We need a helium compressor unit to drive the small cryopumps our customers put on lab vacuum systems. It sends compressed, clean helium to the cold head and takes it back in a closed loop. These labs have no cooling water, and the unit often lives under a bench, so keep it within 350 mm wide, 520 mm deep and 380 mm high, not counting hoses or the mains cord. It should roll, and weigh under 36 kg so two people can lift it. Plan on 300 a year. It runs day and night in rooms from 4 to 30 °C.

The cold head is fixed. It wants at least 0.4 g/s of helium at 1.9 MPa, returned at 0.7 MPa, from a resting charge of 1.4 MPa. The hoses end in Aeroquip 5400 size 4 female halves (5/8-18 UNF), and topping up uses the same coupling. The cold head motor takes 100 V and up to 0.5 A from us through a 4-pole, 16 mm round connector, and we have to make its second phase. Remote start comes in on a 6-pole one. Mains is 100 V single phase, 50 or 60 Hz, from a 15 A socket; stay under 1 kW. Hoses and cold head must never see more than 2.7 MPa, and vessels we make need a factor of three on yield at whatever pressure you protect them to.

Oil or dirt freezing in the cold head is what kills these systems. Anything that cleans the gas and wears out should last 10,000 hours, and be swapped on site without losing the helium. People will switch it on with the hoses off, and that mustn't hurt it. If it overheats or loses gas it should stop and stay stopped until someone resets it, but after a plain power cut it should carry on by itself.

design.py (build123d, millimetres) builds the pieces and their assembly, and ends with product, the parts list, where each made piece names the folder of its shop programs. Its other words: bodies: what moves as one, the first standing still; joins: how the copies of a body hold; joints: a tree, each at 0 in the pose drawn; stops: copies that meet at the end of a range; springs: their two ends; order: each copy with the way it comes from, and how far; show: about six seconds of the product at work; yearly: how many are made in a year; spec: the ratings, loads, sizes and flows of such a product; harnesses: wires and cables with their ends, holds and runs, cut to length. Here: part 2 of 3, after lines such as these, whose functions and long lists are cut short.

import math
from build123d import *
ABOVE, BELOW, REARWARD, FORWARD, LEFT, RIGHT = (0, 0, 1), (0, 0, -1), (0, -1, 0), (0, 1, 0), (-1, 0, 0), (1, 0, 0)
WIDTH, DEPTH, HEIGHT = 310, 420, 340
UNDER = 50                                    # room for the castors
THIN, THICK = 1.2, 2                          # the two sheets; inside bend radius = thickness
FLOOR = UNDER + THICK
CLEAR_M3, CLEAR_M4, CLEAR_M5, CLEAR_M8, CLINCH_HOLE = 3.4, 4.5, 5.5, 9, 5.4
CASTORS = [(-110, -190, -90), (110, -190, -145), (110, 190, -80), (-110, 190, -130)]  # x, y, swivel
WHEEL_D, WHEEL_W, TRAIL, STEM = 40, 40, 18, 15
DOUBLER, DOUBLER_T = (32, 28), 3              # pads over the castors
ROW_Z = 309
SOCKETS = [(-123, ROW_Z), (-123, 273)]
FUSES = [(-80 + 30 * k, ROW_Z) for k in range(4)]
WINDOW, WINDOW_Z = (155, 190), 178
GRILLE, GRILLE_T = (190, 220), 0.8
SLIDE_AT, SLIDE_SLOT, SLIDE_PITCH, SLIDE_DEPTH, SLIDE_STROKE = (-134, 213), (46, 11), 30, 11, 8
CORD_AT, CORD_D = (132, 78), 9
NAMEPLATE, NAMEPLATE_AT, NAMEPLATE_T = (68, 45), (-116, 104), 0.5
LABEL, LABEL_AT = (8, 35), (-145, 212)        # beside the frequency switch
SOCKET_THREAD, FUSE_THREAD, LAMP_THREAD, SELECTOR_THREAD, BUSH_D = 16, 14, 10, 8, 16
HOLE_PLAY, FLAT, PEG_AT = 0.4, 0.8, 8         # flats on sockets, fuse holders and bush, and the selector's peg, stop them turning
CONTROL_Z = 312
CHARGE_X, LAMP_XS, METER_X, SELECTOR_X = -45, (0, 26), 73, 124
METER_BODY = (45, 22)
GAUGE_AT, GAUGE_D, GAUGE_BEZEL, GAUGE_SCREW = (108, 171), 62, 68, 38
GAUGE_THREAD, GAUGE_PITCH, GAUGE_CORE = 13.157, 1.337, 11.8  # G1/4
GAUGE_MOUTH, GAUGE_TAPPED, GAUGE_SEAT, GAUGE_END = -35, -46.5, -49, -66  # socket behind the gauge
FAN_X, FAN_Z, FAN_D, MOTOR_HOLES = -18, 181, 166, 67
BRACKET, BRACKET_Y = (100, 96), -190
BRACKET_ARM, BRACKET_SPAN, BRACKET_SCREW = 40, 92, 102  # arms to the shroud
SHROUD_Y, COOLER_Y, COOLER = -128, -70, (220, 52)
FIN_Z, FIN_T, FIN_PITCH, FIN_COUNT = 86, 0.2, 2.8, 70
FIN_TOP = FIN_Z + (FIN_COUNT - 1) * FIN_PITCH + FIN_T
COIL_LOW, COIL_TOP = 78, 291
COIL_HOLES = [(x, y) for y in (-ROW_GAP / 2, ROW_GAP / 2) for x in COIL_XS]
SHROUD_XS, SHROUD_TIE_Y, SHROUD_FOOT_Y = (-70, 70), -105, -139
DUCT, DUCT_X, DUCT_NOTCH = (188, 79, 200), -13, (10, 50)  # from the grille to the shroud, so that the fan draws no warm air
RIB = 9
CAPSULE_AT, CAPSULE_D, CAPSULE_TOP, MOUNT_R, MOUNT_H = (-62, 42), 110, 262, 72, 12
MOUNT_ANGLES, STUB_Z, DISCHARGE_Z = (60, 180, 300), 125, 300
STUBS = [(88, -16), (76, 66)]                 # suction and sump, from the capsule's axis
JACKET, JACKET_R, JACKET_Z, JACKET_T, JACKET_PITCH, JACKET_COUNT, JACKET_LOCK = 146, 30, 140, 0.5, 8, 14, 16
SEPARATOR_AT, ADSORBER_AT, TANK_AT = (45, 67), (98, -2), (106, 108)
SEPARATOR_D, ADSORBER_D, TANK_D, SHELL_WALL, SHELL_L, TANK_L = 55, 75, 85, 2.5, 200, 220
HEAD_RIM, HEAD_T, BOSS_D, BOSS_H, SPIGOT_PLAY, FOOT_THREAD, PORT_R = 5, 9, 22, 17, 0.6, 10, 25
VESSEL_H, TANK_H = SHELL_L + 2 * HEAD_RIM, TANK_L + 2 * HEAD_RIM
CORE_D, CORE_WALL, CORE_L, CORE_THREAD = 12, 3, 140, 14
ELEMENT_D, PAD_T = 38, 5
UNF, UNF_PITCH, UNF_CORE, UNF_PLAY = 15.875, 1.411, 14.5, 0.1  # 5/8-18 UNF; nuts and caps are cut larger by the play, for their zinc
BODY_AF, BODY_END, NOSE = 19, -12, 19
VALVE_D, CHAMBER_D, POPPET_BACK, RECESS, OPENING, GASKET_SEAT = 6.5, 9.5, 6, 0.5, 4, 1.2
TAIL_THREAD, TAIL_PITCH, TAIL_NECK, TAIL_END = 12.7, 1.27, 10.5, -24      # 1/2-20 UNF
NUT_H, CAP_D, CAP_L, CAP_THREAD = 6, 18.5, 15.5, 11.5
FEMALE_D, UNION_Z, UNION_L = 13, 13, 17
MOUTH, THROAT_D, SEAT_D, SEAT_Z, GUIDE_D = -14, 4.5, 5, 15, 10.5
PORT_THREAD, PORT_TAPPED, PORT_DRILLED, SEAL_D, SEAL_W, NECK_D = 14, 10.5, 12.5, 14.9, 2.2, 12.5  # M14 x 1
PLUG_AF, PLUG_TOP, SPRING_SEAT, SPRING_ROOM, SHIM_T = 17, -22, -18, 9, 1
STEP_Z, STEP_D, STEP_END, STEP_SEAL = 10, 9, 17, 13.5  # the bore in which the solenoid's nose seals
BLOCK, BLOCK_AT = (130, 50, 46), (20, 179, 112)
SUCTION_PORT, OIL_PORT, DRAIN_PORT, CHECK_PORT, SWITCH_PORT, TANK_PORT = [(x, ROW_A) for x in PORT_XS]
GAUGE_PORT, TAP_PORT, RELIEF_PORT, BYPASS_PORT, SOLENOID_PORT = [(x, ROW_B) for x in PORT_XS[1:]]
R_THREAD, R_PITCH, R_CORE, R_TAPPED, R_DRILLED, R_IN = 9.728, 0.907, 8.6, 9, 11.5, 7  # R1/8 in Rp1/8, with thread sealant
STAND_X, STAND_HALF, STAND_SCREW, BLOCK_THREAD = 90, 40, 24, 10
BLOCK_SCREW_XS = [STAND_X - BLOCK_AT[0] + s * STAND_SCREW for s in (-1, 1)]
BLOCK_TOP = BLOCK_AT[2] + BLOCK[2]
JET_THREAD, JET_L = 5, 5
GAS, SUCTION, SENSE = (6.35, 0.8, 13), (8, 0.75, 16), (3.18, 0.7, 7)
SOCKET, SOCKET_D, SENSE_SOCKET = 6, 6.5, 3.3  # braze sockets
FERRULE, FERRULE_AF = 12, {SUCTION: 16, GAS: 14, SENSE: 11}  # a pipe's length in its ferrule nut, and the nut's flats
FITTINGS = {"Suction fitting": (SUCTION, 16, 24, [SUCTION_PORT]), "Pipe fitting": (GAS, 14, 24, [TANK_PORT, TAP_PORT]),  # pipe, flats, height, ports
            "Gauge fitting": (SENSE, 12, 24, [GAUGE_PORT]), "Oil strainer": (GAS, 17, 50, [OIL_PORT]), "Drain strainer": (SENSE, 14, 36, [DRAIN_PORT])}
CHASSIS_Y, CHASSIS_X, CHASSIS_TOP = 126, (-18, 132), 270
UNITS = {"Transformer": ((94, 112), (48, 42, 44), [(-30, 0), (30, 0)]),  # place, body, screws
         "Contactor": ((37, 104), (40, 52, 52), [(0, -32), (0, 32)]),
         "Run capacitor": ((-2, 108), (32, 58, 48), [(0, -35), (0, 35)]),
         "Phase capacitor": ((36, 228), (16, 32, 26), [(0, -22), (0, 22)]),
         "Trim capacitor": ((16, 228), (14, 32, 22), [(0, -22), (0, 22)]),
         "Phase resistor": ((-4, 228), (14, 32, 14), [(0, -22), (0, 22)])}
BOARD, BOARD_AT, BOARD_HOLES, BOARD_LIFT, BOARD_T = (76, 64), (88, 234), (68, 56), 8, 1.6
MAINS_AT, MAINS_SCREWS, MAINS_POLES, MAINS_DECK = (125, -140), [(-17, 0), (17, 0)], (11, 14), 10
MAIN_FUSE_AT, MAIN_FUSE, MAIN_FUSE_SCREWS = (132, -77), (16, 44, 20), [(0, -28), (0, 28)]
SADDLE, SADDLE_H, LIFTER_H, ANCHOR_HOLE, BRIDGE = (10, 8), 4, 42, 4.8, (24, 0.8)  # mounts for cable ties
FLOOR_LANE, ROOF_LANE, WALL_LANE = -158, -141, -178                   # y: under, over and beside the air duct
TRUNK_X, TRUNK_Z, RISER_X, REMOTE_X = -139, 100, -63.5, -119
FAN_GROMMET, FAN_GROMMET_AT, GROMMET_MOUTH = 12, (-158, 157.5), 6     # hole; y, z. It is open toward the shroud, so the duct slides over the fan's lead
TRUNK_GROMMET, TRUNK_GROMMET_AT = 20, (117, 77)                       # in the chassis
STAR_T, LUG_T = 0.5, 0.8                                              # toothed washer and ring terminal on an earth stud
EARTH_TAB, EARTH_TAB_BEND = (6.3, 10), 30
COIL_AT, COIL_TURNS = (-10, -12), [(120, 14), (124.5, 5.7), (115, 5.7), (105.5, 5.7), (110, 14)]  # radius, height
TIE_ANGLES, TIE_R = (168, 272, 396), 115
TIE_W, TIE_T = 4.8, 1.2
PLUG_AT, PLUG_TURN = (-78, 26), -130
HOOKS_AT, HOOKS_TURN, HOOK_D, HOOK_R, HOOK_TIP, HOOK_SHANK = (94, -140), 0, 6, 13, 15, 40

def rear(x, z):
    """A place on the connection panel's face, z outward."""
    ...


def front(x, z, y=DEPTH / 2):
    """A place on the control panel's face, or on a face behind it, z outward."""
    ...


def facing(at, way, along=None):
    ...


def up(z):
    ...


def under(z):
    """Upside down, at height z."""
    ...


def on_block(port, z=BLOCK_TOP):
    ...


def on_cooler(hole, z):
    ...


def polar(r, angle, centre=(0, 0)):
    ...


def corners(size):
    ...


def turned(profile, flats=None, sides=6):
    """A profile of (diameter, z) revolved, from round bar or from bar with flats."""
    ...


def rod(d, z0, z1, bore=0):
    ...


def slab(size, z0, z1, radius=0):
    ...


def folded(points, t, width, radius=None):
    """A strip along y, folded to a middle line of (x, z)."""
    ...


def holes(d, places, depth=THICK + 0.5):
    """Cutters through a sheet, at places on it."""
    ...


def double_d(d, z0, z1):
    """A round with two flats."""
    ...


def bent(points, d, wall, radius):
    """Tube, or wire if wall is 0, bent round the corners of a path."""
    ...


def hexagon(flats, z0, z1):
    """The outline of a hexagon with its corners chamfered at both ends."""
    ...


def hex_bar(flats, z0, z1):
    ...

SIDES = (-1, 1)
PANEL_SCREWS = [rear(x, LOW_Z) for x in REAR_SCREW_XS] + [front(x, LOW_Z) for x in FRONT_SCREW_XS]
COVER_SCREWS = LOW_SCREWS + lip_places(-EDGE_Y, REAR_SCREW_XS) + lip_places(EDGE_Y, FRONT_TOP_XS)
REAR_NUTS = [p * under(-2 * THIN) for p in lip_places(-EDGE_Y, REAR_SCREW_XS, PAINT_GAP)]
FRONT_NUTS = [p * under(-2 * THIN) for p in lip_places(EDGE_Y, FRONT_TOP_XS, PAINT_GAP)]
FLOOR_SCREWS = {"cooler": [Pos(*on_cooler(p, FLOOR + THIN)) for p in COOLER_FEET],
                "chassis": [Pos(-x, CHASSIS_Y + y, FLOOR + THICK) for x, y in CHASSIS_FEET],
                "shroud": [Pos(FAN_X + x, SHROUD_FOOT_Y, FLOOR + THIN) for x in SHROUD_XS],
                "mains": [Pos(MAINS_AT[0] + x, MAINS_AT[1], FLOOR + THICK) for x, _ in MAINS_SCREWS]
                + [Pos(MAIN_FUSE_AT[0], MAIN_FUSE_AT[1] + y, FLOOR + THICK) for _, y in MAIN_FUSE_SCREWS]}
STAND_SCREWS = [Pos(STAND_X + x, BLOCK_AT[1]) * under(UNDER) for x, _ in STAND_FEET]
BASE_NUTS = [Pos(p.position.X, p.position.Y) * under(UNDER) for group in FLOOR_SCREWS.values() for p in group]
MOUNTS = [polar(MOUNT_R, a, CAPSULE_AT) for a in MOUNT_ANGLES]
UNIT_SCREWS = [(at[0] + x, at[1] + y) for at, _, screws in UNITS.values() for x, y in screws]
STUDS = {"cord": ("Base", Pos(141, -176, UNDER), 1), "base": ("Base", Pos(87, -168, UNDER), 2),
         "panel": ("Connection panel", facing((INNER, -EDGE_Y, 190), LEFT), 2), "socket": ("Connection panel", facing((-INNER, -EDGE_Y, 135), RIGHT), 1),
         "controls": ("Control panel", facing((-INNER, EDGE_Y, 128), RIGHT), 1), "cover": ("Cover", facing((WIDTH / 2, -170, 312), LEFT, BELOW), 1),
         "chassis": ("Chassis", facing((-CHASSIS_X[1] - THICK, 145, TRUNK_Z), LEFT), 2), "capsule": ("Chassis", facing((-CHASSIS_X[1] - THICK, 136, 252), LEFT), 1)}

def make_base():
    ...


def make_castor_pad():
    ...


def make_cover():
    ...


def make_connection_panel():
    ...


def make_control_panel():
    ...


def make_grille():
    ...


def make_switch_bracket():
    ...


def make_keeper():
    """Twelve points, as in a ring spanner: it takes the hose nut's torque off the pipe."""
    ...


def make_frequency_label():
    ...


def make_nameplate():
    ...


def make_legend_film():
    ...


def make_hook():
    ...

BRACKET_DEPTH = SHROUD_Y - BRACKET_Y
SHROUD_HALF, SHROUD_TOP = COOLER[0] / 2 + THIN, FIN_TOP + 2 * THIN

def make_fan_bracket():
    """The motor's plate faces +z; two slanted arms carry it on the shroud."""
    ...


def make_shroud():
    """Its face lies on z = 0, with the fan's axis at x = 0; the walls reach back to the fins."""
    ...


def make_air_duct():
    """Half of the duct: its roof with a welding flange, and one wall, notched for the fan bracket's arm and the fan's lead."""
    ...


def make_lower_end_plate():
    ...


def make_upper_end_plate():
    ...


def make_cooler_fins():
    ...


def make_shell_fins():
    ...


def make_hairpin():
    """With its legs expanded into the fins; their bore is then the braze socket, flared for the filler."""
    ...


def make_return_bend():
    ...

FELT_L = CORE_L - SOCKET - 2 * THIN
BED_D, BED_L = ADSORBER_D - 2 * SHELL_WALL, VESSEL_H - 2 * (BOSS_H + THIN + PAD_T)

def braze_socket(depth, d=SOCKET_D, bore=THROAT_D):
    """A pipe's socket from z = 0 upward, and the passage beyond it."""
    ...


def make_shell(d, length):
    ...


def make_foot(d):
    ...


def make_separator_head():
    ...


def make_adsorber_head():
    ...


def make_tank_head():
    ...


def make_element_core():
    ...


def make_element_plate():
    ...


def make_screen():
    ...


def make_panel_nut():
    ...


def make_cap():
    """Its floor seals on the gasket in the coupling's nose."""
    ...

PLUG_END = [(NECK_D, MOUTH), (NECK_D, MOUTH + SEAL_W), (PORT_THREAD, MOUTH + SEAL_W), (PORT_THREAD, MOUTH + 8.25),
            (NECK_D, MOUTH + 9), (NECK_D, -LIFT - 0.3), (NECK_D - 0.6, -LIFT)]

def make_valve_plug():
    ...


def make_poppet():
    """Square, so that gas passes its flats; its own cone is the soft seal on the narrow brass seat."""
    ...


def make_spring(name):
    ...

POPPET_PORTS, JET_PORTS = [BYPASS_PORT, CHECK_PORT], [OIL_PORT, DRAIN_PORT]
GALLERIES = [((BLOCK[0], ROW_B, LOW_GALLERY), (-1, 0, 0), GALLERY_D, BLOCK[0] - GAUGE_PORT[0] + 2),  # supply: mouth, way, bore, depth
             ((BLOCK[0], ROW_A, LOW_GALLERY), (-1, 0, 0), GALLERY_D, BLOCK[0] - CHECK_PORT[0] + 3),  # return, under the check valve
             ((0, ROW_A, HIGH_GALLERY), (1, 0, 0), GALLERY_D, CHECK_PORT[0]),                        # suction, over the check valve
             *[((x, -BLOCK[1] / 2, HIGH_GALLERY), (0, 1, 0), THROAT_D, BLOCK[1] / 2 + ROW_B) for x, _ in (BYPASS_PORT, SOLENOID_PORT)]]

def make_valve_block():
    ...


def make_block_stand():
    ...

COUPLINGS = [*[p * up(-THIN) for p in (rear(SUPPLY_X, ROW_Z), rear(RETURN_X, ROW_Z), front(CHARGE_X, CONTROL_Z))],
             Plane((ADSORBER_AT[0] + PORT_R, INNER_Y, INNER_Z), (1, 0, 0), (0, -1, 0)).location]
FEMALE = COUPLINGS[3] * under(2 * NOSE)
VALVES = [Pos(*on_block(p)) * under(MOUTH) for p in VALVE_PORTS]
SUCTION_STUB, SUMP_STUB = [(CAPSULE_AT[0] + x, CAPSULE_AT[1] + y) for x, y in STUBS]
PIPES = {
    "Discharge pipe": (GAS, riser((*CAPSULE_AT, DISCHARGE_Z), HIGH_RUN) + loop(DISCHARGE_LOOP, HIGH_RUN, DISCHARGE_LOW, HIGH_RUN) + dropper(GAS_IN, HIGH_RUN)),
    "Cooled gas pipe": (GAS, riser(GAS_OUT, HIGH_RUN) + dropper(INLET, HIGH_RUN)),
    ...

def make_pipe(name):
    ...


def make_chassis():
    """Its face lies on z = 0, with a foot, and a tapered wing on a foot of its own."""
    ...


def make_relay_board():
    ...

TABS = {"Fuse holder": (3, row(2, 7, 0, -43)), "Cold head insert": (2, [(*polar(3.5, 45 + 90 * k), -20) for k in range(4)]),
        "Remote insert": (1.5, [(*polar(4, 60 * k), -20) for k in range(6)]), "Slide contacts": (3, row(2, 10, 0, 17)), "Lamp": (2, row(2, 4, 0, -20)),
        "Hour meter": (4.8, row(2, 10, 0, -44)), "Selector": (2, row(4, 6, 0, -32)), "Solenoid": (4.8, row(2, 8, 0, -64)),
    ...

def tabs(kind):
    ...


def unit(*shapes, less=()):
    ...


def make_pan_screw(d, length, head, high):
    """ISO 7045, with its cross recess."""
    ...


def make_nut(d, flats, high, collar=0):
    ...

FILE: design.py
def make_bolt(d, length, flats, high):
    return unit(turned([(0, 0), (flats * 1.2, 0), (flats * 1.2, high), (0, high)], flats), rod(d, -length, 0))


def make_clinch_nut():
    return unit(rod(7.9, 0, 2, 4), rod(CLINCH_HOLE, -0.9, 0, 4))


def make_o_ring(bore, cord):
    return Torus((bore + cord) / 2, cord / 2)


AXLE = Pos(TRAIL, 0, WHEEL_D / 2) * Rot(90, 0, 0)


def make_castor_stem():
    return unit(rod(8, 30, UNDER + STEM), up(UNDER - 3) * make_nut(8, 13, 3))


def make_castor_hood():
    half = WHEEL_W / 2
    rooms = [AXLE * rod(WHEEL_D + 2, *z) for z in ((-half, -6), (6, half))]
    return unit(AXLE * rod(WHEEL_D + 6, -half, half), rod(18, 24, UNDER - 3),
                less=[*rooms, AXLE * rod(6.2, -half, half), slab((120, 60), -5, 11), rod(8.2, 29.8, UNDER)])


def make_castor_wheels():
    half = WHEEL_W / 2
    wheel = [(6, 6.3), (WHEEL_D, 6.3), (WHEEL_D, half - 1), (WHEEL_D - 3, half + 0.5), (0, half + 1.5)]
    return AXLE * turned([(d, -z) for d, z in reversed(wheel)] + wheel)


def make_capsule():
    """Rolling-piston capsule with a sump outlet; three feet, and all stubs upright."""
    foot, r = FLOOR + MOUNT_H, CAPSULE_D / 2
    shell = turned([(0, foot - 6), (r, foot - 4), (CAPSULE_D, foot + 6), (CAPSULE_D, CAPSULE_TOP - 4), (CAPSULE_D - 12, CAPSULE_TOP + 2), (0, CAPSULE_TOP + 2)])
    feet = [Rot(0, 0, a) * Pos(MOUNT_R - 17, 0) * slab((60, 26), foot, foot + 3, 12) for a in MOUNT_ANGLES]
    stubs, bores = [rod(10, CAPSULE_TOP, DISCHARGE_Z)], [under(DISCHARGE_Z) * braze_socket(20)]
    for (x, y), z, d, bore in zip(STUBS, (100, 90), (SUCTION[0] + 0.1, SOCKET_D), (SOCKET_D, THROAT_D)):
        stubs.append(bent([(x / 2, y / 2, z), (x, y, z), (x, y, STUB_Z)], d + 3, 0, 12))
        bores.append(Pos(x, y) * under(STUB_Z) * braze_socket(12, d, bore))
    seam = rod(CAPSULE_D + 4, JACKET_Z - 6, JACKET_Z)
    return unit(shell, seam, *feet, *stubs, *tabs("Capsule"), less=bores + holes(12, [(*polar(MOUNT_R, a), foot) for a in MOUNT_ANGLES], 4))


FENCE, FENCE_X = (30, 22), -31


def make_capsule_terminals():
    return unit(Pos(FENCE_X, 0) * slab(FENCE, CAPSULE_TOP + 2, CAPSULE_TOP + 16, 3), *tabs("Capsule terminals"))


def make_terminal_cover():
    """It clips over the capsule's terminals; the leads leave by a slot that is open below"""
    (w, h), wall, high = FENCE, 1.5, 13
    return unit(slab((w + 2 * wall, h + 2 * wall), -8, high + wall, 3 + wall), less=[slab(FENCE, -8, high, 3), Pos(0, h / 2) * slab((w - 5, 8), -8, high - 2)])


def make_mount():
    return turned([(9, 0), (26, 0), (24, MOUNT_H), (12, MOUNT_H), (12, MOUNT_H + 3), (15, MOUNT_H + 3), (14, MOUNT_H + 7), (9, MOUNT_H + 7)])


FAN_OUTLET = (-11, 45, -13)                   # where the lead leaves the motor's box


def make_fan_motor():
    return unit(slab((82, 82), -46, -THICK, 9), rod(22, -THICK, 2), Pos(0, 44) * slab((22, 8), -20, -6),
                less=[rod(6.2, -46, -20), *holes(4, corners((MOTOR_HOLES, MOTOR_HOLES)), 12)])


def make_fan_rotor():
    mid = -BRACKET_DEPTH - 8
    blades = [Rot(0, 0, 72 * k) * Pos(52, 0, mid) * Rot(26, 0, 0) * slab((70, 52), -0.5, 0.5, 16) for k in range(5)]
    return unit(rod(6, mid, -20.2), rod(46, mid - 12, mid + 12), *blades, less=[rod(2 * FAN_D, mid - 20, mid + 20, FAN_D)])


def make_socket_shell():
    knurl = [Pos(*polar(10, 15 * k)) * rod(1, 2, 7) for k in range(24)]
    head = turned([(0, 0), (20, 0), (20, 7), (17, 7), (17, 11.5), (16, 12), (0, 12)])
    return unit(head, double_d(SOCKET_THREAD, -13, 0), less=[*knurl, rod(13, -13, 12)])


def make_socket_insert(kind):
    return unit(rod(13, -14, 8), rod(10, 8, 11), *tabs(kind), less=[Pos(x * 0.8, y * 0.8) * rod(1.5, 3, 11) for x, y, _ in TABS[kind][1]])


def make_fuse_holder():
    body = turned([(0, -37), (12, -37), (12, 0), (18, 0), (18, 3), (16.5, 3), (16.5, 11), (15, 12), (0, 12)])
    grip = [Pos(*polar(8.4, 20 * k)) * rod(1.4, 4, 12) for k in range(18)]
    return unit(body, double_d(FUSE_THREAD, -11, 0), *tabs("Fuse holder"),
                less=[*grip, rod(12, 11.4, 12, 10.6), slab((7, 1.2), 10.5, 12), slab((1.2, 7), 10.5, 12)])


def make_slide_switch():
    return unit(slab((SLIDE_PITCH + 7, 13), 0, 2, 2), slab((23, 13), 0, 8),
                less=[slab((SLIDE_STROKE + 6, 6), 0, 4), *holes(3, [(s * SLIDE_PITCH / 2, 0) for s in SIDES])])


def make_cord_bush():
    """Its hinged jaw kinks the cord as the panel's hole shuts it, and its flats stop it turning."""
    flange = turned([(0, 0), (20, 0), (20, 2), (17, 3.5), (0, 3.5)])
    barb = turned([(0, -9), (BUSH_D - 4, -9), (BUSH_D + 1, -THIN - 1), (BUSH_D + 1, -THIN), (0, -THIN)])
    body = unit(flange, barb, double_d(BUSH_D, -THIN, 0), less=[rod(CORD_D - 0.2, -9, 3.5)])
    return unit(body, Pos(0, CORD_D / 2 - 0.8) * slab((CORD_D - 1, 2.4), -4, -1))


def make_plug():
    with BuildPart() as plug:
        Box(48, 24, 34, align=(Align.CENTER, Align.CENTER, Align.MIN))
        fillet(plug.edges(), 4)
        with Locations([(12, 20, 17 + s * 6.35) for s in SIDES]):
            Box(6.3, 17, 1.5)
        add(facing((0, 11, 17), (0, 1, 0)) * rod(4.8, 0, 21))
        add(facing((-23, 0, 17), (-1, 0, 0)) * rod(13, 0, 5))
    return plug.part


def make_lamp_bezel():
    return turned([(8, -12), (LAMP_THREAD, -12), (LAMP_THREAD, 0), (13, 0), (13, 1.5), (10.5, 3.5), (8, 3.5)])


def make_lamp():
    return unit(rod(8, -14, 3.5), up(3.5) * Sphere(3.9), *tabs("Lamp"))


METER_WINDOW = (34, 9)


def make_hour_meter():
    return unit(slab((50, 28), 0, 4, 1), slab(METER_BODY, -38, 0), *tabs("Hour meter"), less=[slab(METER_WINDOW, 3, 4)])


def make_meter_clip():
    return unit(slab((52, 28), -THIN - 6, -THIN), less=[slab(METER_BODY, -10, 0)])


def make_selector():
    return unit(rod(26, -26, -THIN), rod(SELECTOR_THREAD, -THIN, 5), Pos(0, -PEG_AT) * rod(2, -THIN, -0.1), *tabs("Selector"), less=[rod(6.1, -6, 5)])


def make_selector_shaft():
    return unit(rod(6, -5.9, 14), less=[Pos(0, 3) * slab((6, 3), 7, 14)])


def make_knob():
    skirt = turned([(16, 1), (20, 1), (19, 10), (0, 10), (0, 5.5), (16, 5.5)])
    return unit(skirt, slab((8, 19), 10, 18, 3), less=[make_selector_shaft(), Pos(0, 6) * slab((1, 7), 17.5, 18)])


def make_gauge():
    stem = [(2, GAUGE_SEAT + 1.5), (9.5, GAUGE_SEAT + 1.5), (9.5, GAUGE_MOUTH - 9), (GAUGE_THREAD, GAUGE_MOUTH - 9), (GAUGE_THREAD, -25)]
    case = [(GAUGE_D, -25), (GAUGE_D, 0), (GAUGE_BEZEL, 0), (GAUGE_BEZEL, 3), (GAUGE_BEZEL - 5, 6), (60, 6), (60, -1), (0, -1), (0, -30), (2, -30)]
    return unit(turned(stem + case), slab((14, 14), -33, -25), less=[rod(2, -40, -30)])


def make_gauge_dial():
    ticks = [Rot(0, 0, 225 - 270 * k / 35) * Pos(26 - (k % 5 == 0), 0) * slab((3 + 2 * (k % 5 == 0), 0.5), -0.3, 0) for k in range(36)]
    return unit(rod(60, -1, 0, 2.1), less=ticks)


def make_gauge_pointer():
    with BuildPart() as pointer:
        with BuildSketch(Plane.XY.offset(1.5)):
            Polygon((-12, -1.4), (25, -0.3), (25, 0.3), (-12, 1.4), align=None, rotation=225 - 270 * 1.4 / 3.5)
            Circle(3)
        extrude(amount=0.5)
        add(rod(2, -1, 1.5))
    return pointer.part


def make_gauge_clamp():
    lug = Pos(0, GAUGE_SCREW - 1) * slab((10, 10), -THIN - 4, -THIN, 2)
    return unit(rod(GAUGE_BEZEL, -THIN - 8, -THIN), lug, less=[rod(GAUGE_D, -12, 0), *holes(3, [(0, GAUGE_SCREW)], 8)])


def make_gauge_socket():
    """It is tightened on the gauge first; its ferrule nut then takes the pipe at any angle."""
    bores = [rod(GAUGE_THREAD, GAUGE_TAPPED, GAUGE_MOUTH), rod(GAUGE_CORE, GAUGE_SEAT, GAUGE_MOUTH), rod(2, GAUGE_END, GAUGE_MOUTH),
             rod(SENSE[0], GAUGE_END, GAUGE_END + FERRULE)]
    return unit(hex_bar(BODY_AF, GAUGE_END + FERRULE + 1, GAUGE_MOUTH), rod(8, GAUGE_END, GAUGE_MOUTH),
                hex_bar(FERRULE_AF[SENSE], GAUGE_END, GAUGE_END + FERRULE), less=bores)


def make_solenoid():
    """Supply gas enters at its nose, and leaves at its side, behind the nose's O-ring. Only its hexagon seats."""
    d, groove, tip = STEP_D - 0.1, STEP_D - 2.4, STEP_END - 1
    nose = [(d, MOUTH + 9), (d, STEP_SEAL - 1), (groove, STEP_SEAL - 1), (groove, STEP_SEAL + 1), (d, STEP_SEAL + 1), (d, tip - 0.5), (d - 1, tip)]
    ports = [rod(3, STEP_Z, tip), up(STEP_Z - 3) * Rot(90, 0, 0) * rod(3, -d, d)]
    return unit(turned([(0, PLUG_TOP), *hexagon(PLUG_AF, PLUG_TOP, MOUTH), *PLUG_END[:-2], *nose, (0, tip)], PLUG_AF),
                rod(10, -26, PLUG_TOP), rod(24, -58, -26), *tabs("Solenoid"), less=ports)


def make_fitting(name):
    """Stud, body and ferrule nut; a strainer's element lies in its long body."""
    size, flats, height, _ = FITTINGS[name]
    (tube, wall, _), nut = size, height - FERRULE
    return unit(rod(R_THREAD, -R_IN, height), hex_bar(flats, 2, nut - 2), hex_bar(FERRULE_AF[size], nut, height),
                less=[rod(min(tube - 2 * wall, 5), -R_IN, height), rod(tube, nut, height)])


def make_orifice(bore):
    return unit(rod(JET_THREAD, -JET_L, 0), rod(7.5, 0, 2.5), less=[rod(bore, -JET_L, 0), rod(2, 2.5 - JET_L, 2.5), slab((8, 1), 1.3, 2.5)])


def make_gallery_plug():
    return unit(rod(R_THREAD, 0, R_TAPPED - 1), less=[hex_bar(5, -2, 4)])


RELIEF_SEAT, RELIEF_H = 8, 36


def make_relief_valve():
    return unit(rod(R_THREAD, -R_IN, 2), hex_bar(14, 2, RELIEF_H), less=[rod(THROAT_D, -R_IN, RELIEF_H), rod(9, RELIEF_SEAT, RELIEF_H - 4)])


def make_pressure_switch():
    return unit(rod(R_THREAD, -R_IN, 2), hex_bar(14, 2, 10), rod(17, 10, 40), *tabs("Pressure switch"), less=[rod(2, -R_IN, 6)])


# In a coupling the female half's sprung sleeve seals on the male half's lip first. Only then does its fixed stem push the poppet open,
# and last the bodies meet on the gasket. Both halves hold their own springs and bonded seals.
TAIL_PORT = [(CHAMBER_D, BODY_END + 9), (TAIL_THREAD, BODY_END + 9), (TAIL_THREAD, BODY_END + SEAL_W), (TAIL_NECK + 2.4, BODY_END + SEAL_W),
             (TAIL_NECK + 2.4, BODY_END + 0.4), (TAIL_NECK + 3.2, BODY_END)]


def make_coupling_body():
    groove = [(13, NOSE), (13, NOSE - GASKET_SEAT), (CHAMBER_D, NOSE - GASKET_SEAT), (CHAMBER_D, NOSE)]
    seat = [(VALVE_D, NOSE), (VALVE_D, NOSE - 1.5), (CHAMBER_D, NOSE - 3)]
    return unit(turned([*hexagon(BODY_AF, BODY_END, 0), (UNF, 0), (UNF, NOSE - 1), (UNF - 2, NOSE), *groove, *seat, *TAIL_PORT], BODY_AF),
                slab((CHAMBER_D + 1, 1.5), -1, POPPET_BACK - OPENING))


def make_coupling_poppet():
    return turned([(0, POPPET_BACK), (VALVE_D + 1.5, POPPET_BACK), (VALVE_D + 1.5, NOSE - 2.25), (VALVE_D - 0.1, NOSE - 1.45),
                   (VALVE_D - 0.1, NOSE - RECESS), (0, NOSE - RECESS)])


def make_gasket():
    """It is stretched over the lip, and stays in its groove."""
    return rod(12.2, NOSE - GASKET_SEAT, NOSE + 0.3, CHAMBER_D)


def make_female_body():
    tip, collar = NOSE + RECESS + OPENING, UNION_Z + 3
    nose = [(FEMALE_D, 0), (FEMALE_D, collar), (UNF - 1.5, collar), (UNF - 1.5, NOSE), (CHAMBER_D, NOSE)]
    return unit(turned([*hexagon(BODY_AF, BODY_END, 0), *nose, *TAIL_PORT], BODY_AF),
                slab((CHAMBER_D + 1, 1.5), 0, 4), rod(3, 2, tip), rod(VALVE_D - 0.1, tip - 1, tip))


def make_union_nut():
    return unit(hex_bar(BODY_AF, UNION_Z, UNION_Z + UNION_L), less=[rod(FEMALE_D + 0.2, 0, NOSE), rod(UNF, UNION_Z + 3, 2 * NOSE)])


def make_tail():
    """Brazed to its pipe first; the coupling half is screwed on when it has cooled."""
    stud = [(TAIL_NECK, BODY_END), (TAIL_NECK, BODY_END + SEAL_W), (TAIL_THREAD, BODY_END + SEAL_W), (TAIL_THREAD, BODY_END + 8), (THROAT_D, BODY_END + 8)]
    socket = [(THROAT_D, TAIL_END + SOCKET), (SOCKET_D, TAIL_END + SOCKET), (SOCKET_D, TAIL_END), (10, TAIL_END), (10, TAIL_END + SOCKET)]
    return turned([*hexagon(16, TAIL_END + SOCKET, BODY_END), *stud, *socket], 16)


def make_thermal_switch():
    """Its saddle lies on the pipe, along y."""
    return unit(slab((12, 12), 0, 6), rod(15, 5, 16), *tabs("Thermal switch"), less=[Rot(90, 0, 0) * rod(GAS[0], -7, 7)])


def make_grommet(hole, t):
    return turned([(hole - 4, -t - 2), (hole + 3, -t - 2), (hole + 3, -t), (hole, -t), (hole, 0), (hole + 3, 0), (hole + 3, 2), (hole - 4, 2)])


def make_open_grommet():
    return unit(make_grommet(FAN_GROMMET, THIN), less=[Pos(FAN_GROMMET / 2, 0) * slab((FAN_GROMMET, GROMMET_MOUTH), -THIN - 2, 2)])


def saddle(top):
    """The bundle lies on it along x, and the tie passes under its bridge."""
    return unit(slab(SADDLE, top - SADDLE_H, top, 1), less=[slab((5, SADDLE[1]), top - 2.8, top - 1.2)])


def make_tie_mount(name):
    """A saddle on a foot, whose arrowhead snaps into the sheet."""
    t, top = ANCHORS[name]
    arrow = [(0, -t - 4), (3, -t - 4), (ANCHOR_HOLE + 0.8, -t - 0.5), (ANCHOR_HOLE + 0.8, -t), (ANCHOR_HOLE - 0.5, -t), (ANCHOR_HOLE - 0.5, 0)]
    return unit(turned([*arrow, (13, 0), (13, 1), (7, 1), (7, top - 2.8), (0, top - 2.8)]), saddle(top), less=[slab((1.4, 8), -t - 4, 0)])


def make_tie_bridge():
    """It is spot welded behind a panel before coating, so that no hole shows."""
    (length, t), x = BRIDGE, SADDLE[0] / 2
    low, high = t / 2, SADDLE_H - t / 2
    return folded([(-length / 2, low), (-x, low), (-x, high), (x, high), (x, low), (length / 2, low)], t, SADDLE[1])


def make_edge_clip(t):
    """It grips a sheet's edge, at z = 0, and carries a bundle across it."""
    return unit(slab((t + 4, 12), -7, 2), saddle(2 + SADDLE_H), less=[slab((t, 12), -7, 0)])


def make_pipe_clip():
    """It grips a cool pipe that lies along y, and carries a bundle across it."""
    return unit(Rot(90, 0, 0) * rod(GAS[0] + 3, -4, 4, GAS[0]), saddle(SADDLES["Pipe clip"]), less=[slab((GAS[0] - 1.2, 8), -GAS[0], 0)])


def make_cord_tie():
    """Drawn tight round the cord's five turns, and with the gaps between them filled"""
    turns = [(r - TIE_R, z) for r, z in reversed(COIL_TURNS)]
    with BuildPart() as tie:
        with BuildSketch(Plane.XZ):
            Polygon(*turns, align=None)
            offset(amount=CORD_D / 2 + TIE_T)
            with Locations(turns):
                Circle(CORD_D / 2, mode=Mode.SUBTRACT)
        extrude(amount=TIE_W / 2, both=True)
        add(Pos(max(turns)[0] + CORD_D / 2 + 3, 0) * slab((5, TIE_W + 3), 2.5, 9, 1))
    return tie.part


EARTH_BLADE = Pos(5, 0) * Rot(0, -EARTH_TAB_BEND, 0)


def make_earth_tab():
    width, length = EARTH_TAB
    return unit(rod(9, 0, LUG_T), Pos(2.5, 0) * slab((5, width), 0, LUG_T), EARTH_BLADE * Pos(length / 2, 0) * slab((length, width), 0, LUG_T), less=[rod(4.3, 0, 1)])


def make_strapped(name):
    """A body on a mounting strap, with spade terminals."""
    (w, h, high), screws = UNITS[name][1:] if name in UNITS else (MAIN_FUSE, MAIN_FUSE_SCREWS)
    strap = [2 * max(p[k] for p in screws) + 10 for k in (0, 1)]
    return unit(slab((w, h), 0, high, 2), slab(strap, 0, THICK, 2), *tabs(name), less=holes(CLEAR_M4, screws))


def make_mains_block():
    """Two poles between barriers; each has two M4 screws, drawn as they stand on a ring terminal."""
    top = MAINS_DECK + LUG_T
    screws = [Pos(*p, top) * make_pan_screw(4, 4, 7, 2.6) for p in corners(MAINS_POLES)]
    barriers = [Pos(k * MAINS_POLES[0], 0) * slab((1.6, 24), 0, top + 6) for k in (-1, 0, 1)]
    return unit(slab((24, 24), 0, MAINS_DECK), slab((44, 12), 0, THICK, 2), *screws, *barriers, less=holes(CLEAR_M4, MAINS_SCREWS))


# ---- Where every copy stands
FAN = Plane((FAN_X, BRACKET_Y, FAN_Z), (1, 0, 0), (0, -1, 0)).location
SHROUD = Plane((FAN_X, SHROUD_Y, 0), (1, 0, 0), (0, -1, 0)).location
SLIDE = rear(*SLIDE_AT) * under(-THIN) * Rot(0, 0, 90)
GAUGE, SELECTOR, METER = front(*GAUGE_AT), front(SELECTOR_X, CONTROL_Z), front(METER_X, CONTROL_Z)
LAMPS = [front(x, CONTROL_Z) for x in LAMP_XS]
PCB = front(*BOARD_AT, CHASSIS_Y + BOARD_LIFT)
SEPARATOR, ADSORBER, TANK = [Pos(*at, FLOOR) for at in (SEPARATOR_AT, ADSORBER_AT, TANK_AT)]
CORE = SEPARATOR * up(VESSEL_H - BOSS_H + SOCKET - CORE_L)
SWIVELS = [Pos(x, y) * Rot(0, 0, a) for x, y, a in CASTORS]
HALVES, KEEPERS = COUPLINGS + [FEMALE], [p * under(0) for p in COUPLINGS[:3]]
RELIEF = Pos(*on_block(RELIEF_PORT))
THERMAL = [Plane((*CAPSULE_AT, DISCHARGE_Z + 8), (-1, 0, 0), (0, 1, 0)).location, Plane((*SUMP_STUB, 285), (1, 0, 0), (0, -1, 0)).location]
UNIT_AT = {name: front(*at, CHASSIS_Y) for name, (at, _, _) in UNITS.items()}
BEHIND = under(-THIN)
HERE = [Pos()]
DUCTS = [Pos(DUCT_X, THIN + GRILLE_T - DEPTH / 2, WINDOW_Z) * Rot(0, a, 0) * up(DUCT[2] / 2) for a in (0, 180)]
DUCT_LEFT, DUCT_RIGHT, DUCT_ROOF = DUCT_X - DUCT[0] / 2, DUCT_X + DUCT[0] / 2, WINDOW_Z + DUCT[2] / 2
GROMMETS = [facing((DUCT_LEFT, *FAN_GROMMET_AT), LEFT, FORWARD), front(*TRUNK_GROMMET_AT, CHASSIS_Y)]
ARM = Vector(BRACKET_SPAN - BRACKET[0] / 2 - 2, 0, BRACKET_DEPTH - THICK)  # the fan bracket's left arm, from the shroud to the motor
ARM_FACE = FAN * facing(Vector(-BRACKET_SPAN, 4, THICK / 2 - BRACKET_DEPTH) + ARM * 0.7, (-ARM.Z, 0, ARM.X), (0, 1, 0)) * up(THICK / 2)
ANCHORS = {"Thin tie mount": (THIN, SADDLE_H), "Thick tie mount": (THICK, SADDLE_H), "Harness lifter": (THICK, LIFTER_H)}  # sheet, height
SADDLES = {**{name: top for name, (_, top) in ANCHORS.items()},  # how high each mount carries its bundle
           "Cooler clip": 2 + SADDLE_H, "Chassis clip": 2 + SADDLE_H, "Pipe clip": 4 + SADDLE_H, "Tie bridge": SADDLE_H}

TIES = {  # mount, the sheet that it sits on, its place with x along the bundle, and the bundle's diameter
    "inlet": ("Thin tie mount", "Shroud-1", facing((FAN_X + SHROUD_HALF, -112, 88), RIGHT, (0, 1, 0.5)), 6),
    "floor right": ("Thick tie mount", "Base-1", facing((40, FLOOR_LANE, FLOOR), ABOVE, LEFT), 7.5),
    "floor left": ("Thick tie mount", "Base-1", facing((-85, FLOOR_LANE, FLOOR), ABOVE, LEFT), 7.5),
    "trunk rear": ("Thin tie mount", "Shroud-1", facing((FAN_X - SHROUD_HALF, -110, TRUNK_Z), LEFT, FORWARD), 12),
    "trunk middle": ("Harness lifter", "Base-1", facing((TRUNK_X, -22, FLOOR), ABOVE, FORWARD), 12),
    "trunk front": ("Harness lifter", "Base-1", facing((TRUNK_X, 66, FLOOR), ABOVE, (0.1, 1, 0)), 12),
    "sill": ("Thick tie mount", "Base-1", facing((-88, 163, FLOOR), ABOVE, (1, 0.3, 0)), 10.5),
    "riser": ("Thick tie mount", "Chassis-1", facing((RISER_X, CHASSIS_Y, 148), FORWARD, ABOVE), 7),
    "phase": ("Thick tie mount", "Chassis-1", facing((-28, CHASSIS_Y, 184), FORWARD, RIGHT), 5.5),
    "motor top": ("Chassis clip", "Chassis-1", facing((-46, CHASSIS_Y - THICK / 2, CHASSIS_TOP), ABOVE, FORWARD), 8),
    "motor front": ("Harness lifter", "Chassis-1", facing((-38, CHASSIS_Y, 165), FORWARD, BELOW), 8),
    "coil": ("Harness lifter", "Chassis-1", facing((-80, CHASSIS_Y, 162), FORWARD, BELOW), 4),
    "heat": ("Chassis clip", "Chassis-1", facing((-28, CHASSIS_Y - THICK / 2, CHASSIS_TOP), ABOVE, FORWARD), 4),
    "valves": ("Harness lifter", "Chassis-1", facing((-6, CHASSIS_Y, 262), FORWARD, (1, 0, -0.15)), 4),
    "pipe": ("Pipe clip", "Tap pipe-1", facing(on_block(TAP_PORT, 250), REARWARD, RIGHT), 4.5),
    "remote rear": ("Thin tie mount", "Shroud-1", facing((REMOTE_X, -119, SHROUD_TOP), ABOVE, FORWARD), 4),
    "remote middle": ("Cooler clip", "Upper end plate-1", facing((REMOTE_X, COOLER_Y + COOLER[1] / 2 + 1.5 * THIN, FIN_TOP + RIB), ABOVE, FORWARD), 4),
    "remote front": ("Chassis clip", "Chassis-1", facing((-110, CHASSIS_Y - THICK / 2, CHASSIS_TOP), ABOVE, FORWARD), 4),
    "arm": ("Thick tie mount", "Fan bracket-1", ARM_FACE, 4),
    "roof right": ("Thin tie mount", "Air duct-1", facing((-70, ROOF_LANE, DUCT_ROOF), ABOVE, LEFT), 7.5),
    "roof left": ("Thin tie mount", "Air duct-1", facing((-98, ROOF_LANE, DUCT_ROOF), ABOVE, (-1, -0.4, 0)), 9.5),
    "wall top": ("Thin tie mount", "Air duct-2", facing((DUCT_LEFT, WALL_LANE, 240), LEFT, BELOW), 10),
    "wall low": ("Thin tie mount", "Air duct-2", facing((DUCT_LEFT, WALL_LANE, 188), LEFT, BELOW), 9),
    "bond": ("Thin tie mount", "Air duct-1", facing((DUCT_RIGHT, WALL_LANE, 2 * WINDOW_Z - 240), RIGHT, ABOVE), 3.5),
    "cover": ("Tie bridge", "Connection panel-1", facing((124, THIN - DEPTH / 2, 268), FORWARD, LEFT), 3.5),
    "lamps": ("Tie bridge", "Control panel-1", facing((-45, DEPTH / 2 - THIN, 280), REARWARD, LEFT), 4),
    "controls": ("Tie bridge", "Control panel-1", facing((-105, DEPTH / 2 - THIN, 255), REARWARD, BELOW), 5.5)}
TIE_MOUNTS = {mount: [name for name, tie in TIES.items() if tie[0] == mount] for mount in SADDLES}
LUGS = {name: place * up((THICK if sheet in ("Base", "Chassis") else THIN) + STAR_T) for name, (sheet, place, _) in STUDS.items()}
CLINCHED = {"Base": BASE_NUTS, "Connection panel": REAR_NUTS, "Control panel": FRONT_NUTS,
            "Shroud": [SHROUD * Pos(s * BRACKET_SCREW, FAN_Z) * BEHIND for s in SIDES],
            "Upper end plate": [Pos(FAN_X + x, SHROUD_TIE_Y) * under(FIN_TOP) for x in SHROUD_XS],
            "Block stand": [p * under(-2 * THICK) for p in STAND_SCREWS], "Chassis": [front(*p, CHASSIS_Y) * under(-THICK) for p in UNIT_SCREWS]}

AT = {
    "Base": HERE, "Cover": HERE, "Connection panel": [rear(0, 0)], "Control panel": [front(0, 0)],
    "Grille": [rear(0, WINDOW_Z) * BEHIND], "Switch bracket": [SLIDE], "Nameplate": [rear(*NAMEPLATE_AT)], "Legend film": [rear(0, ROW_Z)],
    "Frequency label": [rear(*LABEL_AT)], "Keeper": KEEPERS[:2], "Charge keeper": KEEPERS[2:],
    "Hook": [Pos(*HOOKS_AT, HEIGHT + HOOK_D * (k + 0.5)) * Rot(0, 0, HOOKS_TURN) * under(0) * Pos(-2 * HOOK_R, HOOK_SHANK / 2 - HOOK_TIP) for k in (0, 1)],
    "Fan bracket": [FAN], "Fan motor": [FAN], "Fan rotor": [FAN], "Shroud": [SHROUD], "Air duct": DUCTS, "Open grommet": GROMMETS[:1], "Grommet": GROMMETS[1:],
    "Lower end plate": [Pos(FAN_X, COOLER_Y, FLOOR)], "Upper end plate": [Pos(FAN_X, COOLER_Y, FIN_TOP)], "Cooler fins": [Pos(FAN_X, COOLER_Y, FIN_Z)],
    "Hairpin": [Pos(*on_cooler(p, 0)) * under(COIL_TOP) for p in COIL_HOLES[::2]],
    "Return bend": [Pos(*on_cooler(COIL_HOLES[k], COIL_TOP - SOCKET)) for k in (1, 3, 7, 9)],
    "Capsule": [Pos(*CAPSULE_AT)], "Capsule terminals": [Pos(*CAPSULE_AT)], "Shell fins": [Pos(*CAPSULE_AT, JACKET_Z)],
    **{name: [Pos(*p, FLOOR) for p in MOUNTS] for name in ("Mount", "Mount sleeve")},
    "Mount stud": [Pos(*p, UNDER) for p in MOUNTS], "Mount washer": [Pos(*p, FLOOR + MOUNT_H + 7) for p in MOUNTS],
    "Mount nut": [Pos(*p, FLOOR + MOUNT_H + 8.6) for p in MOUNTS],
    "Separator foot": [SEPARATOR], "Separator shell": [SEPARATOR * up(HEAD_RIM)], "Separator head": [SEPARATOR * under(VESSEL_H)],
    "Vessel foot": [ADSORBER], "Vessel shell": [ADSORBER * up(HEAD_RIM)], "Adsorber head": [ADSORBER * under(VESSEL_H)],
    "Tank foot": [TANK], "Tank shell": [TANK * up(HEAD_RIM)], "Tank head": [TANK * under(TANK_H)],
    "Vessel bolt": [v * under(-THICK) for v in (SEPARATOR, ADSORBER, TANK)],
    "Element core": [CORE], "Element plate": [CORE * up(THIN + FELT_L), CORE], "Element felt": [CORE * up(THIN)],
    "Element washer": [CORE * under(0)], "Element bolt": [CORE * under(-1.6)],
    "Screen": [ADSORBER * up(z) for z in (BOSS_H, VESSEL_H - BOSS_H - THIN)],
    "Felt pad": [ADSORBER * up(BOSS_H + THIN + z) for z in (0, PAD_T + BED_L)], "Carbon bed": [ADSORBER * up(BOSS_H + THIN + PAD_T)],
    "Coupling body": COUPLINGS, "Gasket": COUPLINGS, "Coupling poppet": COUPLINGS[:3] + [COUPLINGS[3] * up(-OPENING)],
    "Female body": [FEMALE], "Female sleeve": [FEMALE], "Union nut": [FEMALE],
    "Tail": HALVES, "Tail O-ring": [p * up(BODY_END + SEAL_W / 2) for p in HALVES],
    "Panel nut": [p * up(THIN) for p in COUPLINGS[:3]], "Cap": [p * up(NOSE - CAP_THREAD) for p in COUPLINGS[:3]],
    "Poppet": VALVES[:2], "Valve plug": VALVES[:2], "Solenoid": VALVES[2:], "Nose O-ring": [VALVES[2] * up(STEP_SEAL)],
    "Port O-ring": [p * up(MOUTH + SEAL_W / 2) for p in VALVES], "Bypass shim": [VALVES[0] * up(SPRING_SEAT)],
    "Bypass spring": [VALVES[0] * up(SPRING_SEAT + SHIM_T)], "Check spring": [VALVES[1] * up(SPRING_SEAT)],
    "Relief valve": [RELIEF], "Relief poppet": [RELIEF], "Pressure switch": [Pos(*on_block(SWITCH_PORT))],
    **{name: [Pos(*on_block(p)) for p in ports] for name, (*_, ports) in FITTINGS.items()},
    "Valve block": [Pos(*BLOCK_AT)], "Block stand": [Pos(STAND_X, BLOCK_AT[1], FLOOR)],
    "Gallery plug": [Pos(*BLOCK_AT) * facing(mouth, way) for mouth, way, _, _ in GALLERIES],
    "Block screw": [Pos(*on_block((x, 0), 0)) * under(BLOCK_AT[2] - THICK) for x in BLOCK_SCREW_XS],
    **{name: [Pos(*on_block(p, BLOCK_TOP - R_DRILLED))] for name, p in zip(("Orifice", "Drain orifice"), JET_PORTS)},
    **{name: HERE for name in PIPES}, **{name: [place] for name, place in UNIT_AT.items()},
    "Chassis": [front(0, 0, CHASSIS_Y)], "Relay board": [PCB], "Mains block": [Pos(*MAINS_AT, FLOOR)], "Main fuse": [Pos(*MAIN_FUSE_AT, FLOOR)],
    "Standoff": [PCB * Pos(*p, -BOARD_LIFT - THICK) for p in corners(BOARD_HOLES)],
    "Earth stud": [place for _, place, _ in STUDS.values()], "Earth washer": [p * up(-STAR_T) for p in LUGS.values()], "Earth tab": [LUGS["cover"]],
    "Earth nut": [LUGS[name] * up(count * LUG_T) for name, (_, _, count) in STUDS.items()],
    **{mount: [TIES[name][2] for name in names] for mount, names in TIE_MOUNTS.items()},
    "Terminal cover": [Pos(*CAPSULE_AT, CAPSULE_TOP + 16) * Pos(FENCE_X, 0)],
    "Cord tie": [Pos(*polar(TIE_R, a, COIL_AT), HEIGHT) * Rot(0, 0, a) for a in TIE_ANGLES],
    "Helium thermal switch": THERMAL[:1], "Oil thermal switch": THERMAL[1:],
    "Cold head socket": [rear(*SOCKETS[0])], "Cold head insert": [rear(*SOCKETS[0])],
    "Remote socket": [rear(*SOCKETS[1])], "Remote insert": [rear(*SOCKETS[1])], "Socket nut": [rear(*p) * BEHIND for p in SOCKETS],
    "Fuse holder 1 A": [rear(*p) for p in FUSES[:2]], "Fuse holder 3 A": [rear(*p) for p in FUSES[2:]], "Fuse nut": [rear(*p) * BEHIND for p in FUSES],
    "Slide switch": [SLIDE * up(SLIDE_DEPTH)], "Slide contacts": [SLIDE * up(SLIDE_DEPTH)], "Slider": [SLIDE * Pos(SLIDE_STROKE / 2, 0, SLIDE_DEPTH)],
    "Cord bush": [rear(*CORD_AT)], "Plug": [Pos(*PLUG_AT, HEIGHT) * Rot(0, 0, PLUG_TURN)],
    "Check lamp bezel": LAMPS[:1], "Check lamp": LAMPS[:1], "Run lamp bezel": LAMPS[1:], "Run lamp": LAMPS[1:], "Lamp nut": [p * BEHIND for p in LAMPS],
    "Hour meter": [METER], "Meter display": [METER], "Meter clip": [METER],
    "Selector": [SELECTOR], "Selector shaft": [SELECTOR], "Selector nut": [SELECTOR], "Knob": [SELECTOR],
    **{f"Gauge{part}": [GAUGE] for part in ("", " dial", " window", " pointer", " clamp", " socket", " washer")},
    "Castor stem": SWIVELS, "Castor hood": SWIVELS, "Castor wheels": SWIVELS,
    "Castor pad": [Pos(x, y, FLOOR) for x, y, _ in CASTORS], "Castor nut": [Pos(x, y, FLOOR + DOUBLER_T) for x, y, _ in CASTORS],
    "Case screw": PANEL_SCREWS + COVER_SCREWS, "Floor screw": sum(FLOOR_SCREWS.values(), []), "Stand screw": STAND_SCREWS,
    "Fan screw": [FAN * Pos(*p) for p in corners((MOTOR_HOLES, MOTOR_HOLES))] + [SHROUD * Pos(s * BRACKET_SCREW, FAN_Z, THICK) for s in SIDES]
    + [Pos(FAN_X + x, SHROUD_TIE_Y, SHROUD_TOP) for x in SHROUD_XS],
    "Chassis screw": [front(*p, CHASSIS_Y + THICK) for p in UNIT_SCREWS],
    "Small screw": [PCB * Pos(*p, BOARD_T) for p in corners(BOARD_HOLES)] + [GAUGE * Pos(0, GAUGE_SCREW)]
    + [SLIDE * Pos(s * SLIDE_PITCH / 2, 0) * under(SLIDE_DEPTH - THIN) for s in SIDES],
    "Clinch nut": sum(CLINCHED.values(), [])}


def named(name, *which):
    """The names of a piece's copies: all of them, or those numbered."""
    return [f"{name}-{k}" for k in which or range(1, len(AT[name]) + 1)]


def place_of(copy):
    name, _, number = copy.rpartition("-")
    return AT[name][int(number) - 1]


def copies(name, piece):
    return [place * piece for place in AT[name]]


if __name__ == "__main__":
    m4_screw, m3_screw = make_pan_screw(4, 6, 8, 3.1), make_pan_screw(3, 6, 5.6, 2.4)
    assembly = Compound(children=[
        *copies("Base", make_base()),  # Base
        *copies("Castor pad", make_castor_pad()),  # Castor pad
        *copies("Cover", make_cover()),  # Cover
        *copies("Connection panel", make_connection_panel()),  # Connection panel
        *copies("Control panel", make_control_panel()),  # Control panel
        *copies("Grille", make_grille()),  # Grille
        *copies("Switch bracket", make_switch_bracket()),  # Switch bracket
        *copies("Nameplate", make_nameplate()),  # Nameplate
        *copies("Legend film", make_legend_film()),  # Legend film
        *copies("Frequency label", make_frequency_label()),  # Frequency label
        *copies("Keeper", make_keeper()),  # Keeper
        *copies("Charge keeper", make_keeper()),  # Charge keeper
        *copies("Hook", make_hook()),  # Hook
        *copies("Fan bracket", make_fan_bracket()),  # Fan bracket
        *copies("Shroud", make_shroud()),  # Shroud
        *copies("Air duct", make_air_duct()),  # Air duct
        *copies("Lower end plate", make_lower_end_plate()),  # Lower end plate
        *copies("Upper end plate", make_upper_end_plate()),  # Upper end plate
        *copies("Cooler fins", make_cooler_fins()),  # Cooler fins
        *copies("Hairpin", make_hairpin()),  # Hairpin
        *copies("Return bend", make_return_bend()),  # Return bend
        *copies("Shell fins", make_shell_fins()),  # Shell fins
        *copies("Separator foot", make_foot(SEPARATOR_D)),  # Separator foot
        *copies("Separator shell", make_shell(SEPARATOR_D, SHELL_L)),  # Separator shell
        *copies("Separator head", make_separator_head()),  # Separator head
        *copies("Vessel foot", make_foot(ADSORBER_D)),  # Vessel foot
        *copies("Vessel shell", make_shell(ADSORBER_D, SHELL_L)),  # Vessel shell
        *copies("Adsorber head", make_adsorber_head()),  # Adsorber head
        *copies("Tank foot", make_foot(TANK_D)),  # Tank foot
        *copies("Tank shell", make_shell(TANK_D, TANK_L)),  # Tank shell
        *copies("Tank head", make_tank_head()),  # Tank head
        *copies("Element core", make_element_core()),  # Element core
        *copies("Element plate", make_element_plate()),  # Element plate
        *copies("Screen", make_screen()),  # Screen
        *copies("Panel nut", make_panel_nut()),  # Panel nut
        *copies("Cap", make_cap()),  # Cap
        *copies("Valve plug", make_valve_plug()),  # Valve plug
        *copies("Poppet", make_poppet()),  # Poppet
        *copies("Valve block", make_valve_block()),  # Valve block
        *copies("Block stand", make_block_stand()),  # Block stand
        *copies("Chassis", make_chassis()),  # Chassis
        *copies("Relay board", make_relay_board()),  # Relay board
        *copies("Bypass spring", make_spring("Bypass spring")),  # Bypass spring
        *copies("Check spring", make_spring("Check spring")),  # Check spring
        *copies("Discharge pipe", make_pipe("Discharge pipe")),  # Discharge pipe
        *copies("Cooled gas pipe", make_pipe("Cooled gas pipe")),  # Cooled gas pipe
        *copies("Feed pipe", make_pipe("Feed pipe")),  # Feed pipe
        *copies("Dip pipe", make_pipe("Dip pipe")),  # Dip pipe
        *copies("Supply pipe", make_pipe("Supply pipe")),  # Supply pipe
        *copies("Return pipe", make_pipe("Return pipe")),  # Return pipe
        *copies("Tank pipe", make_pipe("Tank pipe")),  # Tank pipe
        *copies("Suction pipe", make_pipe("Suction pipe")),  # Suction pipe
        *copies("Tap pipe", make_pipe("Tap pipe")),  # Tap pipe
        *copies("Charge pipe", make_pipe("Charge pipe")),  # Charge pipe
        *copies("Gauge pipe", make_pipe("Gauge pipe")),  # Gauge pipe
        *copies("Sump pipe", make_pipe("Sump pipe")),  # Sump pipe
        *copies("Cooled oil pipe", make_pipe("Cooled oil pipe")),  # Cooled oil pipe
        *copies("Drain pipe", make_pipe("Drain pipe")),  # Drain pipe
        *copies("Capsule", make_capsule()),  # Capsule
        *copies("Capsule terminals", make_capsule_terminals()),  # Capsule terminals
        *copies("Mount", make_mount()),  # Mount
        *copies("Mount sleeve", rod(9, 0, MOUNT_H + 7, 6.4)),  # Mount sleeve
        *copies("Fan motor", make_fan_motor()),  # Fan motor
        *copies("Fan rotor", make_fan_rotor()),  # Fan rotor
        *copies("Solenoid", make_solenoid()),  # Solenoid
        *copies("Coupling body", make_coupling_body()),  # Coupling body
        *copies("Coupling poppet", make_coupling_poppet()),  # Coupling poppet
        *copies("Gasket", make_gasket()),  # Gasket
        *copies("Female body", make_female_body()),  # Female body
        *copies("Female sleeve", rod(CHAMBER_D - 0.1, NOSE - 8, NOSE, VALVE_D - 0.5)),  # Female sleeve
        *copies("Union nut", make_union_nut()),  # Union nut
        *copies("Tail", make_tail()),  # Tail
        *copies("Relief valve", make_relief_valve()),  # Relief valve
        *copies("Relief poppet", rod(8, RELIEF_SEAT, RELIEF_SEAT + 8)),  # Relief poppet
        *copies("Pressure switch", make_pressure_switch()),  # Pressure switch
        *copies("Suction fitting", make_fitting("Suction fitting")),  # Suction fitting
        *copies("Pipe fitting", make_fitting("Pipe fitting")),  # Pipe fitting
        *copies("Gauge fitting", make_fitting("Gauge fitting")),  # Gauge fitting
        *copies("Oil strainer", make_fitting("Oil strainer")),  # Oil strainer
        *copies("Drain strainer", make_fitting("Drain strainer")),  # Drain strainer
        *copies("Orifice", make_orifice(0.4)),  # Orifice
        *copies("Drain orifice", make_orifice(0.2)),  # Drain orifice
        *copies("Gallery plug", make_gallery_plug()),  # Gallery plug
        *copies("Gauge socket", make_gauge_socket()),  # Gauge socket
        *copies("Mains block", make_mains_block()),  # Mains block
        *copies("Main fuse", make_strapped("Main fuse")),  # Main fuse
        *copies("Terminal cover", make_terminal_cover()),  # Terminal cover
        *copies("Grommet", make_grommet(TRUNK_GROMMET, THICK)),  # Grommet
        *copies("Open grommet", make_open_grommet()),  # Open grommet
        *copies("Thin tie mount", make_tie_mount("Thin tie mount")),  # Thin tie mount
        *copies("Thick tie mount", make_tie_mount("Thick tie mount")),  # Thick tie mount
        *copies("Harness lifter", make_tie_mount("Harness lifter")),  # Harness lifter
        *copies("Tie bridge", make_tie_bridge()),  # Tie bridge
        *copies("Pipe clip", make_pipe_clip()),  # Pipe clip
        *copies("Cord tie", make_cord_tie()),  # Cord tie
        *copies("Cooler clip", make_edge_clip(THIN)),  # Cooler clip
        *copies("Chassis clip", make_edge_clip(THICK)),  # Chassis clip
        *copies("Slide switch", make_slide_switch()),  # Slide switch
        *copies("Cord bush", make_cord_bush()),  # Cord bush
        *copies("Plug", make_plug()),  # Plug
        *copies("Hour meter", make_hour_meter()),  # Hour meter
        *copies("Meter clip", make_meter_clip()),  # Meter clip
        *copies("Selector", make_selector()),  # Selector
        *copies("Selector shaft", make_selector_shaft()),  # Selector shaft
        *copies("Knob", make_knob()),  # Knob
        *copies("Gauge", make_gauge()),  # Gauge
        *copies("Gauge dial", make_gauge_dial()),  # Gauge dial
        *copies("Gauge pointer", make_gauge_pointer()),  # Gauge pointer
        *copies("Gauge clamp", make_gauge_clamp()),  # Gauge clamp
        *copies("Castor stem", make_castor_stem()),  # Castor stem
        *copies("Castor hood", make_castor_hood()),  # Castor hood
        *copies("Castor wheels", make_castor_wheels()),  # Castor wheels
        *copies("Clinch nut", make_clinch_nut()),  # Clinch nut
        *copies("Transformer", make_strapped("Transformer")),  # Transformer
        *copies("Contactor", unit(make_strapped("Contactor"), *tabs("Contactor coil"))),  # Contactor
        *copies("Run capacitor", make_strapped("Run capacitor")),  # Run capacitor
        *copies("Phase capacitor", make_strapped("Phase capacitor")),  # Phase capacitor
        *copies("Trim capacitor", make_strapped("Trim capacitor")),  # Trim capacitor
